Laboratories that buy our 200 and 300 µL pipette tips want a rack they can refill, instead of a box thrown away each time. We need a bench box that holds 96 disposable tips upright under a hinged lid; it is sold empty.

1. Volume is 500,000 racks a year. Factory cost, with tooling spread over three years, should stay under €0.80.
2. The tips stand in 8 rows of 12 at 9 mm pitch, each place within 0.2 mm. Our tips need a 5.8 ± 0.1 mm hole. Their collars are 6.4 to 7.4 mm across, and up to 51 mm hangs below the collar.
3. Tip ends stay at least 5 mm above the floor, clear of condensate. At least 18 mm is free above the tips' seat with the lid shut, for tips that hang high.
4. A multichannel pipette presses with 98 N (10 kgf) on eight tips in line. The seats may sink 0.5 mm at most.
5. All 96 tips are exchanged by hand in one move, with 2 to 10 N. A part-used set must not seat the wrong way round.
6. The lid rests open by itself at 100 to 125 degrees, and the empty rack stays upright. It latches with at most 15 N and releases with 3 to 10 N.
7. Users see the remaining tips without opening the rack, and know the tip size by colour.
8. The rack is washed, wiped with 70% ethanol or dilute bleach, kept at 4 °C, and autoclaved shut at 121 °C for 20 minutes, many times. Water must drain when it is turned over.
9. Closed size is at most 140 × 110 × 100 mm and empty mass at most 120 g. Closed racks stack without sliding off.
10. We have a moulding shop with a clean assembly area and a toolroom. Regular suppliers do sheet metal, wire springs, turned parts, thermoforming, extrusion, die-cut seals and printing.

---

**What the tips fix**

The hole field spans 99 × 63 mm. Height adds up from the bench: floor, 5 mm for condensate, 51 mm of tip, then 18 mm of free room and the lid. I put the floor's top at 3.7 mm, the tip seat at 62.5 mm and the lid's ceiling at 84.0 mm.

The governing load is 98 N on a column of eight tips. A 12-channel pipette spreads its push along the box and is milder. The small forces matter as much: latch and tip exchange must click at a few newtons, in thin plastic.

**Main choices**

| Question | Chosen | Rejected, and why |
|---|---|---|
| Exchange of tips | Lift-out perforated plate, the wafer | Swapping the whole tub: 62 g of plastic with each refill, against 18 g |
| Support of the wafer | Partitions standing on the floor | Edge support alone: see below |
| Lid hinge | Moulded pins and snap-on forks | One-piece box with a film hinge: once the film tears, the whole box is scrap. Metal axle: a bought part that meets bleach and steam |
| Latch | Flap moulded on the lid | Separate clip: a fourth piece to mould and fit |
| Plastic | Polypropylene (PP) | Polystyrene softens below 121 °C; polycarbonate suffers in repeated steam and makes a poor film hinge |

The cost aim settles the count: three mouldings, no fasteners, no separate springs.

**Carrying 98 N through a thin deck**

The deck is 1.5 mm thick with ribs 4 mm deep below it. A 9 mm strip of it (I about 33 mm⁴, E 1,300 MPa) carrying 98 N across 78 mm would sag 5 × 98 × 78³ / (384 × 1,300 × 33) = 14 mm. Neighbouring strips share the load, but not enough to reach 0.5 mm.

So five partitions rise from the base's floor to the deck's underside, one after every second column. Every column but the outermost stands 4.5 mm from a partition; the outermost lies between the last partition and the wafer's skirt.

Draft makes a partition 0.5 mm thick at the top and 1.5 mm at the floor. As a bare plate averaging 1.0 mm, 64 mm wide and 57.3 mm high, it would buckle at about 43 N with its foot fixed and its top held. Four cross ribs, 6 mm wide, cure that. Even with their thinnest section over the full height (I = 4 × 0.5 × 6³ / 12 = 36 mm⁴), the limit is about 290 N. Bearing pressure at the top is 98 / 43 mm² = 2.3 MPa. Bearers under the floor pass the load from the ribs to the bench, and a low spine joins the partitions. The bearers end 11 mm short of the foot's end walls, and a notch through each of these walls is as high as the foot is deep, 2.5 mm. Turned over, the foot can so empty at both ends. Bearers running through would shut off four of its five lanes, and notches of 1.2 mm would leave 1.3 mm of water in the fifth.

**Walls that must not run away from the clicks**

The front wall is 1.2 mm thick. Taken as a strip 50 mm high and 114 mm long with fixed ends, it gives about 0.8 mm per newton. Floor and band stiffen it, but the latch clicks over only about 0.5 mm at several newtons. Three thin webs therefore tie the middle and outer partitions to both long walls, behind the latch lug and under the wafer's detents. They are 0.4 mm thick at the top.

**Wafer: in one way, out with a pull**

The skirt lands on a ledge at 51.2 mm, and the flange lies flush with the rim at 60 mm. Two tabs, 21 mm wide and 10 mm high, give a grip. A notch in the front of the flange clears the back of the base's finger recess. Turned round, the wafer lands on that recess and its front edge stands 5 mm high, which is plain to see.

Four spring fingers in the skirt carry nibs that click under beads in the base. Centred, they overlap by 0.25 + 0.35 − 0.30 = 0.30 mm. A finger is 1 mm thick and 6.6 mm long to its nib, so strain is then about 1.5 × 1 × 0.30 / 6.6² = 1%. With the wafer pushed against one wall, the overlap there is 0.60 mm and the strain 2%, still below the 3 to 4% usual for PP snaps in repeated use.

**Hinge and stop**

Two brackets behind the base each hold a 2.4 mm pin between cheeks. The lid's forks straddle the pins, and a barb between each pair of forks snaps underneath. The forks carry the lid; the barbs only keep it on. At 111 degrees the flat backs of the forks land on a bar behind the pin. The lid's centre of mass is then well past the pin, so weight holds it open.

**Latch**

The flap is moulded flat and folds down on two webs, 0.3 mm thick with a 1.5 mm land. The far edge of its window lies under a lug on the base and holds the lid. A tongue on that edge hooks behind the lug and holds the flap. The lug is open at top and bottom; with a roof it would hold water 6 mm deep when turned over. Its two side walls, 1.2 mm thick and 7.3 mm high at the root, see 8 × 6 / (2 × 1.2 × 7.3² / 6) = 2.3 MPa at 8 N. At 8 N the webs see 8 / (2 × 5.7 × 0.3) = 2.3 MPa. A recess 1.5 mm deep in the base's front opens the gap behind the flap from 3.9 to 5.4 mm, for a fingertip.

**Pieces, materials and processes**

| Piece | Material | Process | What it asks of the shape |
|---|---|---|---|
| Base | PP medical, white | Injection moulding | Parted through the hinge pins, so they need no slides; 0.5 degrees of draft on the partitions; 0.25 mm beads that strip off the core |
| Lid | PP, clarified | Injection moulding, polished tool | 1.0 mm walls; flap flat at the lip; clips and hook formed by shut-offs, without slides |
| Wafer | PP medical, yellow for 200 µL tips, violet for 300 µL | Injection moulding, 96 core pins | Holes widen downward; finger slots have 3 degrees where steel shuts on steel |

At 500,000 a year, moulding pays back its tools. Thermoforming could make a plain lid, but not its clips and hook. Nothing is bought but granulate and colour.

**Assembly**

1. Mould the pieces and let them finish shrinking.
2. Press the lid, shut, onto the base until both barbs snap under the pins. Open it.
3. Press in the wafer of the colour ordered, notch to the front.
4. Try the swing and latch, then close and pack.

**Check against the brief**

1. *Cost:* not costed, so €0.80 isn't shown. Three pieces, no slides in the tools, no bought parts and thin walls serve it. Plastic, machine time, assembly and the tools' share over 1.5 million racks must be priced before release.
2. *Tip places:* 96 at 9 mm with 5.8 mm holes, met as drawn. The tolerances on place and bore are to be tested: corner holes lie 58.7 mm from the centre, so shrinkage may be wrong by only 0.34%.
3. *Tip room:* met. The smallest collars sink 0.2 mm into the lead-ins, which leaves 7.6 mm below the tips. Above the seat there is 21.5 mm.
4. *98 N:* to be tested; I estimate 0.14 mm of sag, against 0.5 mm. Ledge and partitions should touch together, so any height error adds to it and may take up 0.36 mm. The outermost columns, 13.5 mm from a partition, are the ones to press.
5. *Exchange:* the wrong way round is blocked, met. Force is to be tested; estimated at about 5 N, and 2 to 8 N over the scatter of mouldings. The low end has no margin, so the nibs' height must be tuned on the first mouldings.
6. *Lid and latch:* 111 degrees, met. The rack stays upright, met: 80 g acts 39 mm inside the rear foot, against 20 g about 39 mm beyond it. Latch forces are to be tested; estimated at 5 to 11 N to close and 6 to 8.5 N to release.
7. *Visibility and colour:* the clear lid shows the tips, met. Colour tells the size, met: the wafer is yellow for 200 µL tips and violet for 300 µL, as one yellow wafer for both would tell nothing. The tool stays the same, but there is one more item to stock, and the hole places must be measured in both colours, since pigment can alter how PP shrinks.
8. *Cleaning and heat:* PP suits the agents and, as it melts at about 145 to 165 °C, also 121 °C. Drainage is missed in part: turned over, the base has outlets from its cells, its foot and its catch lug, but the pockets under a wafer left in place hold water until the rack stands upright again. The wafer is best washed apart. The lid must be open: shut and turned over, it holds water up to 24 mm deep. If the buyer, who is still to be asked, wants the rack to drain shut, the lid needs outlets. Before release, the pockets under the wafer need outlets in any case, which the model doesn't have: their size and places among the ribs, partitions and collars must be worked out, and the deck's sag anew. All outlets are to be tested with water, since drops cling in small openings. Flatness after many cycles, steam entry with the lid shut, and the snaps and webs at 4 °C, where PP is less tough, are to be tested.
9. *Size:* 122 × 96.5 × 87 mm, met. *Mass:* estimated at 100 g, to be weighed. *Stacking:* met; 2 mm ridges hold the next foot with 0.8 mm of play a side.

**Weak spots still open**

The buyer is yet to be asked whether these may stay:

- Dropped on its lid, the rack has only the detents to hold the wafer, and nothing holds the tips. Ribs in the lid would help but spoil the view.
- The gap behind the flap is too narrow for a 6 mm robot finger.
- The webs may leave faint sink lines on the long walls.
- A lid forced far past its stop leaves the forks bent.
- Without its wafer, the base rocks when the lid falls open. At rest it stands, with 62 g against 20 g at like distances from the rear foot; a flung lid is to be tried.
- The lid joint keeps dust out but does not seal.

design.py (build123d, millimetres) builds the pieces and their assembly, and ends with product, the parts list, where each made piece names the folder of its shop programs. Its other words: bodies: what moves as one, the first standing still; joins: how the copies of a body hold; joints: a tree, each at 0 in the pose drawn; after: joints that move first; holds_by: the pair that keeps a setting, or hand, or load; stops: copies that meet at the end of a range; followers: pushed along until they touch; order: each copy with the way it comes from, and how far; show: about six seconds of the product at work; comes_out: pulls right out; limbs: a latch, tab or flap that bends as part of its piece; carries: the load of its use; yearly: how many are made in a year; spec: the ratings, loads, sizes and flows of such a product; turn: leaves its place by turning.

FILE: design.py
from math import radians, tan

from build123d import *

WALL, PLAY, EDGE_R, BLEND_R, LEAD_IN = 1.2, 0.3, 0.4, 0.6, 0.5
DRAFT, TUB_DRAFT, RIB_DRAFT, END_DRAFT, MOUTH_ANGLE = 1, 1.5, 0.5, 15, 30
SHUT_OFF = 3  # draft of steel on steel
GATE_MARK_D, GATE_MARK_H = 2, 0.6  # the dimple where a sprue is trimmed
COLUMNS, ROWS, PITCH, HOLE_D = 12, 8, 9, 5.8  # tip hole 200 at pitch 9

# Base
LENGTH, WIDTH, HEIGHT, CORNER, TUB_CORNER = 119, 83, 60, 5.5, 7
BAND_Z, BAND_STEP = 50, 1.2
LEDGE_Z = BAND_Z + WALL
SPLIT_Z = 57.3  # the band's widest line, level with the lug's top and the hinge pins
RECESS_W, RECESS_DEPTH, RECESS_Z = 27.5, 1.5, 55
FOOT_NOTCH_W = 12
FOOT_H, BEARER_T = 2.5, 0.9
BASE_GATE = (0, 0, FOOT_H)
PARTITIONS, PARTITION_PITCH, PARTITION_W, PARTITION_T = 5, 2 * PITCH, 64, 0.5  # 1.5 thick at the floor
BRACES, BRACE_W, SPINE_T, SPINE_Z = 4, 6, 0.6, 35
TIES, TIE_T = 3, 0.4  # webs from every second partition to both long walls
LUG_W, LUG_OUT, LUG_Z, LUG_CHAMFER = 6, 4.5, 48.9, 0.7
CATCH_Y, RAMP_L, RAMP_H = -40.5, 1, 0.4  # the lug's rear edge and the ramp that leads to it
BEAD_X, BEAD_L, BEAD_R, BEAD_H, BEAD_Z = 40, 14, 1, 0.25, 2.25  # the wafer's detents, from the ledge

# Hinges
HINGE_X, HINGE_W, HINGE_Y, OPEN = 42.5, 17, 44.7, 111
PIN_D, CHEEK_T, CHEEK_R, CHEEK_Z, STOP_T, STOP_H = 2.4, 1.5, 1.3, 36, 1.5, 2.5
CLIP_W = HINGE_W - 2 * CHEEK_T - 2 * PLAY
BORE_D, FORK_R, FORK_T, FORK_L, TINE_T = 2.6, 4, 1.6, 1.8, 1.1
KEEPER_T, BARB_W, BARB_H, BARB_Z = 1, 3, 0.7, -1.2

# Lid, from the edge of its lip
LIP_H, LIP_OUT, LID_H, LID_T = 2.5, PLAY + WALL, 27.5, 1
LID_Z = HEIGHT - LIP_H
LIP_Y = -WIDTH / 2 - LIP_OUT
PIN_Z = SPLIT_Z - LID_Z
CLIPS = [(x, HINGE_Y, 0) for x in (-HINGE_X, HINGE_X)]
RIDGE_H, RIDGE_LEG = 2, 14
FLAP_W, FLAP_L, FLAP_T, FLAP_R, FLAP_TAPER, FOLD = 24, 14, 1.5, 5, 2, 90
WEB_T, WEB_L, WEB_R = 0.3, 2.1, 0.3  # living hinge with a land of 1.5, its section
FOLD_Y = LIP_Y - WEB_L / 2
GAP_W, GAP_L, WINDOW_W, WINDOW_L, SHOULDER_T = 12.6, 3.6, 7.6, 9.9, 0.8
TONGUE_W, TONGUE_L, TONGUE_T = 7, 4.9, 1.2  # the latch's spring
HOOK_H, HOOK_Z, HOOK_RUN = 1.2, -4.2, 0.3
BOSS_W, BOSS_OUT, BOSS_Z = 6.5, 2.6, 2.2
LID_GATE = (0, LIP_Y - BOSS_OUT / 2, BOSS_Z)

# Wafer, from the edge of its skirt
SKIRT_T, DECK_T, WAFER_INSET = 1, 1.5, WALL + PLAY
FIELD_L, FIELD_W, FIELD_H, FIELD_R = 110, 74, 2.5, 5
FLANGE_Z = HEIGHT - LEDGE_Z
DECK_Z = FLANGE_Z + FIELD_H
NOTCH_W = 35
SLEEVE_D, SLEEVE_H, RIB_T, END_RIB_L = 7.1, 5.5, 1.1, 5
SLEEVE_Z = DECK_Z - SLEEVE_H
FINGER_W, SLOT_W, NIB_H, NIB_Z = 15, 1.2, 0.35, 1  # spring fingers in the skirt
FINGER_L, FINGER_Y = FLANGE_Z - WALL, WIDTH / 2 - WAFER_INSET - SKIRT_T / 2
TAB_X, TAB_W, TAB_H, TAB_T, TAB_R = 56, 21, 10, 3.2, 2
GRIPS, GRIP_PITCH, GRIP_L, GRIP_H, GRIP_R = 4, 1.8, 16, 0.1, 0.6

STANDING = (Align.CENTER, Align.CENTER, Align.MIN)


def lean(height, angle):
    return height * tan(radians(angle))


def plan(inset, corner=CORNER):
    """Length, width and corner radius of the band, drawn in by inset."""
    return LENGTH - 2 * inset, WIDTH - 2 * inset, corner - inset


def tier(size, z0, z1, angle, recess=None):
    """A block of that plan which narrows from z0 toward z1; recess is the width of a bay in its front."""
    length, width, radius = size
    with BuildPart() as block:
        with BuildSketch(Plane.XY.offset(z0)) as outline:
            Rectangle(length, width)
            if radius:
                fillet(outline.vertices(), radius)
            if recess:
                with Locations((0, -width / 2)):
                    Rectangle(recess, 2 * RECESS_DEPTH, mode=Mode.SUBTRACT)
        extrude(amount=z1 - z0)
        draft(block.faces().filter_by(Plane.XY, reverse=True), Plane((0, 0, z0), z_dir=(0, 0, z1 - z0)), angle)
    return block.part


def blade(side, thickness, root_z, toward, angle=RIB_DRAFT):
    """A plate of that side view, which thins from root_z upward (toward = 1) or downward (-1)."""
    with BuildPart() as plate:
        with BuildSketch(Plane.YZ):
            Polygon(*side, align=None)
        extrude(amount=thickness / 2, both=True)
        draft(plate.faces().filter_by(Plane.YZ), Plane((0, 0, root_z), z_dir=(0, 0, toward)), angle)
    return plate.part


def beads(wall_y, z, height, way):
    """Four low detent beads on the two long walls, standing outward (way = 1) or inward (-1)."""
    with BuildPart() as pair:
        with BuildSketch(Plane.YZ):
            with Locations((wall_y + way * (height - BEAD_R), z)):
                Circle(BEAD_R)
            with Locations((wall_y, z)):
                Rectangle(3 * height, 2 * BEAD_R, mode=Mode.INTERSECT)
            mirror(about=Plane.YZ)
        extrude(amount=BEAD_L / 2, both=True)
    return [Pos(X=x) * pair.part for x in (-BEAD_X, BEAD_X)]


def partitions():
    """Plates that carry the deck after every second column, braced by ribs and joined by a low spine."""
    top = LEDGE_Z + DECK_Z - DECK_T
    with BuildPart() as plates:
        with GridLocations(PARTITION_PITCH, 0, PARTITIONS, 1):
            add(tier((PARTITION_T, PARTITION_W, 0), top, FOOT_H, -RIB_DRAFT))
            with GridLocations(0, PARTITION_PITCH, 1, BRACES):
                add(tier((BRACE_W, PARTITION_T, 0), top, FOOT_H, -RIB_DRAFT))
        add(tier(((PARTITIONS - 1) * PARTITION_PITCH, SPINE_T, 0), SPINE_Z, FOOT_H, -RIB_DRAFT))
    return plates.part


def base_room():
    """The inside of the base: tip room, wafer seat, and the mouth with its lead-in."""
    shelf, mouth = RECESS_Z + WALL, WALL - lean(HEIGHT - LEDGE_Z, RIB_DRAFT)
    with BuildPart() as room:
        add(tier(plan(BAND_STEP + WALL, TUB_CORNER), LEDGE_Z, FOOT_H + WALL, TUB_DRAFT, RECESS_W + 2 * WALL + 2 * PLAY))
        add(partitions(), mode=Mode.SUBTRACT)
        fillet(room.faces().sort_by(Axis.Z)[0].edges(), EDGE_R)
        with GridLocations(2 * PARTITION_PITCH, 0, TIES, 1):  # ties hold the long walls behind the lug and under the beads
            add(tier((TIE_T, WIDTH, 0), BAND_Z, FOOT_H, -RIB_DRAFT), mode=Mode.SUBTRACT)
        add(tier(plan(WALL - lean(shelf - LEDGE_Z, RIB_DRAFT)), shelf, LEDGE_Z, RIB_DRAFT, RECESS_W + 2 * WALL))
        add(tier(plan(mouth), HEIGHT, shelf, RIB_DRAFT))
        add(tier(plan(mouth - LEAD_IN), HEIGHT, HEIGHT - WALL, MOUTH_ANGLE))
        with GridLocations(2 * BEAD_X, 0, 2, 1):  # the ledge dips under the wafer's spring fingers
            add(tier((FINGER_W + 2 * SLOT_W, WIDTH - 2 * WALL, 0), LEDGE_Z, LEDGE_Z - PLAY, RIB_DRAFT))
    return room.part


def make_base():
    front, back = -WIDTH / 2, WIDTH / 2
    with BuildPart() as base:
        # Tub and band, with the finger recess down the front
        add(tier(plan(BAND_STEP, TUB_CORNER), BAND_Z, 0, TUB_DRAFT, RECESS_W + PLAY))
        fillet([e for e in base.edges() if abs(e.center().X) < RECESS_W and abs(e.tangent_at().Z) > 0.9], BLEND_R)
        add(tier(plan(lean(SPLIT_Z - RECESS_Z, DRAFT)), RECESS_Z, BAND_Z, DRAFT, RECESS_W))
        add(tier(plan(0), SPLIT_Z, RECESS_Z, DRAFT))
        add(tier(plan(0), SPLIT_Z, HEIGHT, DRAFT))
        fillet(base.faces().sort_by(Axis.Z)[0].edges(), EDGE_R)
        fillet(base.faces().sort_by(Axis.Z)[-1].edges(), EDGE_R / 2)

        # Catch lug; it is open at top and bottom so that it drains, and the latch's hook clicks in behind its side walls
        nose, root = front - LUG_OUT, front + RECESS_DEPTH + WALL / 2
        underside = [(root, BAND_Z), (CATCH_Y + lean(BAND_Z - LUG_Z, DRAFT), BAND_Z), (CATCH_Y, LUG_Z),
                     (CATCH_Y - RAMP_L, LUG_Z + RAMP_H), (FOLD_Y, LUG_Z), (nose + LUG_CHAMFER, LUG_Z)]
        with BuildPart():
            add(blade([(root, SPLIT_Z), *underside, (nose + lean(SPLIT_Z - LUG_Z, DRAFT), LUG_Z + LUG_CHAMFER), (nose, SPLIT_Z)], LUG_W, SPLIT_Z, -1))
            with Locations((0, root, 0)):
                add(tier((LUG_W - 2 * WALL, 2 * (root - nose - WALL), 0), LUG_Z, SPLIT_Z + WALL, RIB_DRAFT), mode=Mode.SUBTRACT)

        # Hinge brackets: two cheeks hold the pin and, behind it, the bar on which the open lid rests
        tip, tub = HINGE_Y + FORK_R + PLAY + STOP_T, back - BAND_STEP - WALL / 2
        cheek = blade([(tub, SPLIT_Z), (tub, CHEEK_Z), (tip - lean(STOP_H, DRAFT), SPLIT_Z - STOP_H), (tip, SPLIT_Z)], CHEEK_T, SPLIT_Z, -1)
        with GridLocations(2 * HINGE_X, 0, 2, 1):
            with Locations((0, HINGE_Y, SPLIT_Z)):
                Cylinder(PIN_D / 2, HINGE_W - CHEEK_T, rotation=(0, 90, 0))
            with Locations((0, tip - STOP_T / 2, 0)):
                add(tier((HINGE_W - CHEEK_T, STOP_T, 0), SPLIT_Z, SPLIT_Z - STOP_H, DRAFT))
            with GridLocations(HINGE_W - CHEEK_T, 0, 2, 1):
                add(cheek)
                with Locations((0, HINGE_Y, SPLIT_Z)):
                    Cylinder(CHEEK_R, CHEEK_T, 180, rotation=(90, 90, 0), align=(Align.CENTER, Align.MIN, Align.CENTER))

        add(base_room(), mode=Mode.SUBTRACT)
        add(partitions())
        add(beads(back - WALL, LEDGE_Z + BEAD_Z, BEAD_H, -1))

        # Foot rim, notched to its full depth at both ends; inside it are the gate's mark and bearers under the partitions' ribs,
        # which stop short of the ends so that every lane drains to the notches
        spread = lean(BAND_Z, TUB_DRAFT) + WALL
        with BuildPart(mode=Mode.SUBTRACT):
            add(tier(plan(BAND_STEP + spread, TUB_CORNER), 0, FOOT_H, DRAFT, RECESS_W + 2 * spread))
            add(tier((LENGTH, FOOT_NOTCH_W, 0), 0, FOOT_H, END_DRAFT))
            with GridLocations(0, PARTITION_PITCH, 1, BRACES):
                add(tier((PARTITIONS * PARTITION_PITCH, BEARER_T, 0), FOOT_H, 0, DRAFT), mode=Mode.SUBTRACT)
        with Locations(BASE_GATE):
            Cone(GATE_MARK_D / 2, 0, GATE_MARK_H, align=STANDING, mode=Mode.SUBTRACT)
    return base.part


def fork():
    """It straddles the pin. Its sloping back lands on the stop bar, which presses the pin into the closed end of the slot."""
    bore, wall, flare = BORE_D / 2, WIDTH / 2 - HINGE_Y - LID_T / 2, lean(FORK_L, 2 * DRAFT)
    top = lean(wall, OPEN)
    with BuildPart() as plate:
        with BuildSketch(Plane.YZ), Locations((0, PIN_Z)):
            Circle(FORK_R)
            Polygon((0, 0), (wall, top), (wall, 0), align=None)
            Circle(bore, mode=Mode.SUBTRACT)
            Polygon((-bore, 0), (-bore - flare, -FORK_R), (bore + flare, -FORK_R), (bore, 0), align=None, mode=Mode.SUBTRACT)
        extrude(amount=FORK_T, both=True)
        with BuildPart(mode=Mode.INTERSECT):
            add(tier((FORK_T, 3 * FORK_R, 0), 0, top, RIB_DRAFT))
            with Locations((0, FORK_R - bore - TINE_T, 0)):
                add(tier((FORK_T, 2 * FORK_R, 0), 0, PIN_Z - FORK_L, RIB_DRAFT))
    return plate.part


def clip():
    """Two rigid forks, and between them the springy keeper whose barb snaps under the pin."""
    face, tip, ledge, foot = PIN_D / 2 + PLAY, BORE_D / 2 - BARB_H, PIN_Z + BARB_Z, PIN_Z - FORK_L
    with BuildPart() as frame:
        with GridLocations(CLIP_W - FORK_T, 0, 2, 1):
            add(fork())
        with Locations((0, face + KEEPER_T / 2, 0)):
            add(tier((CLIP_W - FORK_T, KEEPER_T, 0), 0, foot, RIB_DRAFT))
        add(blade([(face + PLAY, ledge), (tip, ledge), (tip, ledge - EDGE_R / 2), (face + PLAY, foot)], BARB_W, 0, -1))
    return frame.part


def flap():
    """The latch, lying flat. It folds down on two webs, and the far edge of its window holds the lid under the lug."""
    edge = LIP_Y - WINDOW_L
    with BuildPart() as latch:
        with BuildSketch() as outline:
            with Locations((0, LIP_Y + PLAY)):
                Trapezoid(FLAP_W, FLAP_L + PLAY, 90 - FLAP_TAPER, rotation=180, align=(Align.CENTER, Align.MIN))
            fillet(outline.vertices().group_by(Axis.Y)[0], FLAP_R)
        extrude(amount=FLAP_T)
        draft(latch.faces().filter_by(Plane.XY, reverse=True), Plane.XY, DRAFT)
        with Locations((0, LIP_Y, 0)):
            add(tier((GAP_W, 2 * GAP_L, 0), FLAP_T, 0, DRAFT), mode=Mode.SUBTRACT)
            add(tier((WINDOW_W, 2 * WINDOW_L, 0), FLAP_T, 0, DRAFT), mode=Mode.SUBTRACT)
            add(tier((GAP_W, 2 * WINDOW_L, 0), FLAP_T, SHOULDER_T, DRAFT), mode=Mode.SUBTRACT)

        # A groove with round corners leaves the webs
        with BuildSketch(Plane.YZ) as groove:
            with Locations((FOLD_Y, WEB_T)):
                Trapezoid(WEB_L + 2 * lean(FLAP_T, 2 * DRAFT), FLAP_T, 90 - 2 * DRAFT, rotation=180, align=(Align.CENTER, Align.MAX))
            fillet(groove.vertices().group_by(Axis.Y)[0], WEB_R)
        extrude(amount=FLAP_W, both=True, mode=Mode.SUBTRACT)

        # A tongue on the window's edge is the spring: its hook slides along under the lug and clicks in behind it
        hook = [(edge + lean(TONGUE_L, DRAFT), HOOK_Z + HOOK_RUN), (edge + HOOK_H, HOOK_Z), (edge + HOOK_H, HOOK_Z - EDGE_R / 2), (edge + HOOK_H / 2, -TONGUE_L)]
        back = [(edge - TONGUE_T + lean(TONGUE_L, DRAFT), -TONGUE_L), (edge - TONGUE_T, 0)]
        add(blade([(edge + lean(FLAP_T, DRAFT), 0), *hook, *back], TONGUE_W, 0, -1, SHUT_OFF))
    return latch.part


def make_lid():
    top = LID_H + RIDGE_H
    with BuildPart() as lid:
        # Tray, with a lip that goes over the base's rim
        add(tier(plan(-LIP_OUT), 0, LIP_H + WALL, DRAFT))
        fillet(lid.faces().sort_by(Axis.Z)[-1].edges(), BLEND_R)
        add(tier(plan(0), LIP_H, top, DRAFT))

        # Four corner ridges locate the next rack in a stack
        add(tier(plan(WALL + lean(top - LIP_H, DRAFT)), top, LID_H, DRAFT), mode=Mode.SUBTRACT)
        add(tier((LENGTH - 2 * RIDGE_LEG, 2 * WIDTH, 0), top, LID_H, END_DRAFT), mode=Mode.SUBTRACT)
        add(tier((2 * LENGTH, WIDTH - 2 * RIDGE_LEG, 0), top, LID_H, END_DRAFT), mode=Mode.SUBTRACT)
        fillet(lid.edges().filter_by_position(Axis.Z, LID_H - EDGE_R, LID_H + EDGE_R).filter_by(lambda e: e.length > RIDGE_LEG), 2 * EDGE_R)

        with Locations(CLIPS):
            add(clip())
        add(flap())

        # Gate boss on the lip between the flap's legs, with the mark of the sprue; it stands just above the flap's plane
        with Locations((0, LIP_Y + (WALL - BOSS_OUT) / 2, 0)):
            add(tier((BOSS_W, BOSS_OUT + WALL, 0), BOSS_Z, LIP_H + WALL, DRAFT))
        with Locations(LID_GATE):
            Cone(GATE_MARK_D / 2, 0, GATE_MARK_H, align=STANDING, mode=Mode.SUBTRACT)

        with BuildPart(mode=Mode.SUBTRACT) as room:
            add(tier(plan(LID_T), LIP_H, LID_H - LID_T, DRAFT))
            fillet(room.faces().sort_by(Axis.Z)[-1].edges(), BLEND_R)
            add(tier(plan(-PLAY), 0, LIP_H, DRAFT))
    return lid.part


def tip_holes():
    """The 96 bores; they are narrowest under their lead-ins and widen downward."""
    throat = SLEEVE_H - LEAD_IN
    bore = Cone(HOLE_D / 2 + lean(throat, RIB_DRAFT), HOLE_D / 2, throat, align=STANDING, mode=Mode.PRIVATE)
    return [Pos(Z=SLEEVE_Z) * place * bore for place in GridLocations(PITCH, PITCH, COLUMNS, ROWS).local_locations]


def finger_slots():
    """A slot through the skirt on each side of each finger."""
    with BuildPart() as slots:
        with GridLocations(2 * BEAD_X, 2 * FINGER_Y, 2, 2), GridLocations(FINGER_W + SLOT_W, 0, 2, 1):
            add(tier((SLOT_W, SKIRT_T + 2 * PLAY, 0), FINGER_L, 0, -SHUT_OFF))
    return slots.solids()


def make_wafer():
    tab_top, ceiling = FLANGE_Z + TAB_H, DECK_Z - DECK_T
    with BuildPart() as wafer:
        # Skirted flange and raised field; the notch clears the base's recess, so the wafer seats one way round only
        add(tier(plan(WAFER_INSET), NIB_Z, FLANGE_Z, RIB_DRAFT))
        with Locations((0, -WIDTH / 2, 0)):
            add(tier((NOTCH_W, WIDTH / 2, 0), FLANGE_Z, NIB_Z, RIB_DRAFT), mode=Mode.SUBTRACT)
        add(tier((FIELD_L, FIELD_W, FIELD_R), NIB_Z, DECK_Z, RIB_DRAFT))
        fillet(wafer.faces().sort_by(Axis.Z)[-1].edges(), BLEND_R)

        # The skirt's foot tapers into the base; four spring fingers have nibs that click under the base's beads
        extrude(wafer.faces().sort_by(Axis.Z)[0], NIB_Z, taper=END_DRAFT)
        add(beads(WIDTH / 2 - WAFER_INSET, NIB_Z, NIB_H, 1))
        add(finger_slots(), mode=Mode.SUBTRACT)

        # Grip tabs; the fine texture of their outer faces is four ribs
        with BuildPart(mode=Mode.PRIVATE) as tab:
            add(tier((TAB_T, TAB_W, 0), FLANGE_Z, tab_top, DRAFT))
            fillet(tab.faces().sort_by(Axis.Z)[-1].edges().filter_by(Axis.X), TAB_R)
            fillet(tab.edges().filter_by(Axis.Y).group_by(Axis.Z)[-1], BLEND_R)
            heights = [TAB_H - TAB_R - k * GRIP_PITCH for k in range(GRIPS)]
            with Locations([(TAB_T / 2 - lean(h, DRAFT) + GRIP_H - GRIP_R, 0, FLANGE_Z + h) for h in heights]):
                Cylinder(GRIP_R, GRIP_L, rotation=(90, 0, 0))
        with PolarLocations(TAB_X, 2):
            add(tab.part)

        # The underside: hollow tabs, a sleeve under each hole, and ribs that tie the sleeves but leave lanes for the partitions
        with BuildPart(mode=Mode.SUBTRACT):
            add(tier(plan(WAFER_INSET + SKIRT_T), 0, FLANGE_Z - WALL, RIB_DRAFT))
            with Locations((0, -WIDTH / 2, 0)):
                add(tier((NOTCH_W + 2 * SKIRT_T, WIDTH / 2, 0), FLANGE_Z, 0, RIB_DRAFT), mode=Mode.SUBTRACT)
            add(tier((FIELD_L - 2 * SKIRT_T, FIELD_W - 2 * SKIRT_T, FIELD_R - SKIRT_T), 0, ceiling, RIB_DRAFT))
            with PolarLocations(TAB_X, 2):
                add(tier((TAB_T - 2 * SKIRT_T, TAB_W - 2 * DECK_T, 0), FLANGE_Z - WALL, tab_top - TAB_R, RIB_DRAFT))
            with GridLocations(PARTITION_PITCH, PITCH, PARTITIONS + 1, ROWS):
                add(tier((PITCH, RIB_T, 0), ceiling, SLEEVE_Z, DRAFT), mode=Mode.SUBTRACT)
            with GridLocations(FIELD_L - SKIRT_T - END_RIB_L, PITCH, 2, ROWS):
                add(tier((END_RIB_L, RIB_T, 0), ceiling, SLEEVE_Z, DRAFT), mode=Mode.SUBTRACT)
            with GridLocations(PITCH, 0, COLUMNS, 1):
                add(tier((RIB_T, FIELD_W - SKIRT_T, 0), ceiling, SLEEVE_Z, DRAFT), mode=Mode.SUBTRACT)
            with Locations((0, 0, SLEEVE_Z)), GridLocations(PITCH, PITCH, COLUMNS, ROWS):
                Cone(SLEEVE_D / 2, SLEEVE_D / 2 + lean(ceiling - SLEEVE_Z, DRAFT), ceiling - SLEEVE_Z, align=STANDING, mode=Mode.SUBTRACT)
        add(tip_holes(), mode=Mode.SUBTRACT)
        with Locations((0, 0, DECK_Z - LEAD_IN)), GridLocations(PITCH, PITCH, COLUMNS, ROWS):
            Cone(HOLE_D / 2, HOLE_D / 2 + LEAD_IN, LEAD_IN, align=STANDING, mode=Mode.SUBTRACT)
    return wafer.part


HINGE = (0, HINGE_Y, SPLIT_Z)
LID_PLACE = Pos(HINGE) * Rot(X=-OPEN) * Pos(0, -HINGE_Y, LID_Z - SPLIT_Z)
FOLD_AT, FLAP_END, FLAP_CORNER, LID_FRONT = (tuple((LID_PLACE * Pos(point)).position) for point in [
    (0, FOLD_Y, 0), (0, LIP_Y - FLAP_L + 1, 0), (TONGUE_W, LIP_Y - FLAP_L + 1, 0), (0, -WIDTH / 2, LID_H / 2)])
TAB_GRIP = (TAB_X, 0, HEIGHT + TAB_H - TAB_R)
FINGERS = {f"detent {n}": place for n, place in enumerate([(x, side) for x in (-BEAD_X, BEAD_X) for side in (-1, 1)], 1)}
LIFT = 60  # clears the ends of a full load of tips
TIP_ON = 98  # newtons, of a multichannel pipette on one column

if __name__ == "__main__":
    assembly = Compound(children=[
        Location() * make_base(),  # Base-1
        LID_PLACE * make_lid(),  # Lid-1
        Pos(Z=LEDGE_Z) * make_wafer(),  # Wafer-1
    ])

product = {
    "name": "Hinged rack for 96 pipette tips, 200/300 µL",
    "yearly": 500000,
    "pieces": {
        "Base": {"folder": "base", "material": "PP medical", "finish": "#f3efe6 plastic"},
        "Lid": {"folder": "lid", "material": "PP", "finish": "clear"},  # a clarified labware grade, slightly milky
        "Wafer": {"folder": "wafer", "material": "PP medical", "finish": "#ecd62c plastic"},  # for 200 µL; the same wafer in violet is for 300 µL
    },
    "bodies": {"base": ["Base-1"], "lid": ["Lid-1"], "wafer": ["Wafer-1"]},
    "joins": [["Lid-1", "Base-1", "snap"], ["Wafer-1", "Base-1", "snap"]],  # both let go under a firm pull: barbs under pins, nibs under beads
    "joints": [
        {"name": "lid", "type": "hinge", "on": "base", "moves": "lid", "at": HINGE, "axis": [1, 0, 0], "range": [0, OPEN]},
        {"name": "wafer", "type": "slide", "on": "base", "moves": "wafer", "at": [0, 0, LEDGE_Z], "axis": [0, 0, 1],
         "range": [0, LIFT], "comes_out": True, "holds_by": "hand"},  # seated, its four detents hold it; the hand only once it is lifted
    ],
    "limbs": [
        {"name": "latch", "of": "Lid-1", "box": [[-FLAP_W, LIP_Y - 2 * FLAP_L, -2 * TONGUE_L], [FLAP_W, FOLD_Y, (FLAP_T + BOSS_Z) / 2]],
         "at": FOLD_AT, "axis": [1, 0, 0], "range": [-45, FOLD + 1], "after": {"lid": OPEN}, "holds_by": ["latch", "Base-1"]},
        *[{"name": name, "of": "Wafer-1", "at": [x, side * FINGER_Y, LEDGE_Z + FINGER_L], "axis": [-side, 0, 0], "range": [0, 4],
           "box": [[x - (FINGER_W + SLOT_W) / 2, side * FINGER_Y - WALL, -WALL], [x + (FINGER_W + SLOT_W) / 2, side * FINGER_Y + WALL, FINGER_L - PLAY]]}
          for name, (x, side) in FINGERS.items()],
    ],
    "followers": [{"joint": name, "between": [name, "Base-1"], "toward": -1} for name in FINGERS],
    "stops": [
        {"joint": "lid", "at": 0, "between": ["Lid-1", "Base-1"]},
        {"joint": "lid", "at": OPEN, "between": ["Lid-1", "Base-1"]},
        {"joint": "wafer", "at": 0, "between": ["Wafer-1", "Base-1"]},
    ],
    "order": [
        {"put": ["Base-1"]},
        {"put": ["Lid-1"], "turn": {"at": HINGE, "axis": [1, 0, 0], "angle": OPEN}, "from": [0, 0, 1], "travel": 15},  # pressed on shut, then opened
        {"put": ["Wafer-1"], "from": [0, 0, 1], "travel": 20},
    ],
    "show": [
        {"move": {"wafer": 40}, "seconds": 0.9}, {"move": {"wafer": 0}, "seconds": 0.9},
        {"move": {"lid": OPEN}, "seconds": 1.3}, {"move": {"latch": FOLD}, "seconds": 0.8},
        {"move": {"latch": 0}, "seconds": 0.8}, {"move": {"lid": 0}, "seconds": 1.3},
    ],
    "carries": [{"on": ["Wafer-1"], "newtons": TIP_ON}],
    "spec": {
        "grams": 100,
        "mates": [["Wafer-1", "tip hole 200"], ["Wafer-1", "pitch 9"]],
        # No piece touches a sample; they are wetted only in washing and autoclaving
        "wetted": ["Base-1", "Lid-1", "Wafer-1"], "meets": ["water", "ethanol", "bleach", "autoclave"], "range_c": [4, 121],
        "loads": [{"on": "Wafer-1", "newtons": TIP_ON, "way": [0, 0, -1], "at": [1.5 * PITCH, 0, LEDGE_Z + DECK_Z]}],
        "acts": [
            {"act": "unlatch the flap", "joint": "latch", "from": FOLD, "to": 0, "grip": "Lid-1", "at": FLAP_CORNER, "hold": "Base-1",
             "by": [["latch", "Base-1"]], "curve": [[FOLD, -0.4], [87, -0.1], [84, 6.2], [78, -0.3], [0, 0]], "source": "worked"},
            {"act": "open the lid", "joint": "lid", "from": OPEN, "to": 0, "grip": "Lid-1", "at": LID_FRONT, "hold": "Base-1",
             "by": [], "curve": [[OPEN, 0.1], [43, 0], [0, -0.07]], "source": "worked"},
            {"act": "tip on", "mate": "tip 200", "from": 0, "to": 7, "hold": "Base-1",
             "by": ["the tip's taper on the pipette's cone"], "curve": [[0, 0], [6, 0.5], [7, TIP_ON / ROWS]], "source": "worked"},
            {"act": "lift a tip from its hole", "mate": "tip 200", "from": 0, "to": LIFT, "hold": "Base-1",
             "by": [], "curve": [[0, 0.01], [LIFT, 0.01]], "source": "worked"},
            {"act": "pull the wafer out", "joint": "wafer", "from": 0, "to": LIFT, "grip": "Wafer-1", "at": TAB_GRIP, "hold": "Base-1",
             "by": [[name, "Base-1"] for name in FINGERS], "curve": [[0, 0.2], [0.8, 5], [2.3, 0.2], [LIFT, 0.2]], "source": "worked"},
            {"act": "press a wafer in", "joint": "wafer", "from": LIFT, "to": 0, "grip": "Wafer-1", "at": TAB_GRIP, "hold": "Base-1",
             "by": [[name, "Base-1"] for name in FINGERS], "curve": [[LIFT, -0.2], [2.3, -0.2], [1.7, 4.6], [0, 0]], "source": "worked"},
            {"act": "close the lid", "joint": "lid", "from": 0, "to": OPEN, "grip": "Lid-1", "at": LID_FRONT, "hold": "Base-1",
             "by": [], "curve": [[0, 0.07], [43, 0], [OPEN, -0.1]], "source": "worked"},
            {"act": "latch the flap", "joint": "latch", "from": 0, "to": FOLD, "grip": "Lid-1", "at": FLAP_END, "hold": "Base-1",
             "by": [["latch", "Base-1"]], "curve": [[0, 0], [78, 0.3], [84, 7.2], [87, 0.4], [FOLD, 0.4]], "source": "worked"},
        ],
    },
}
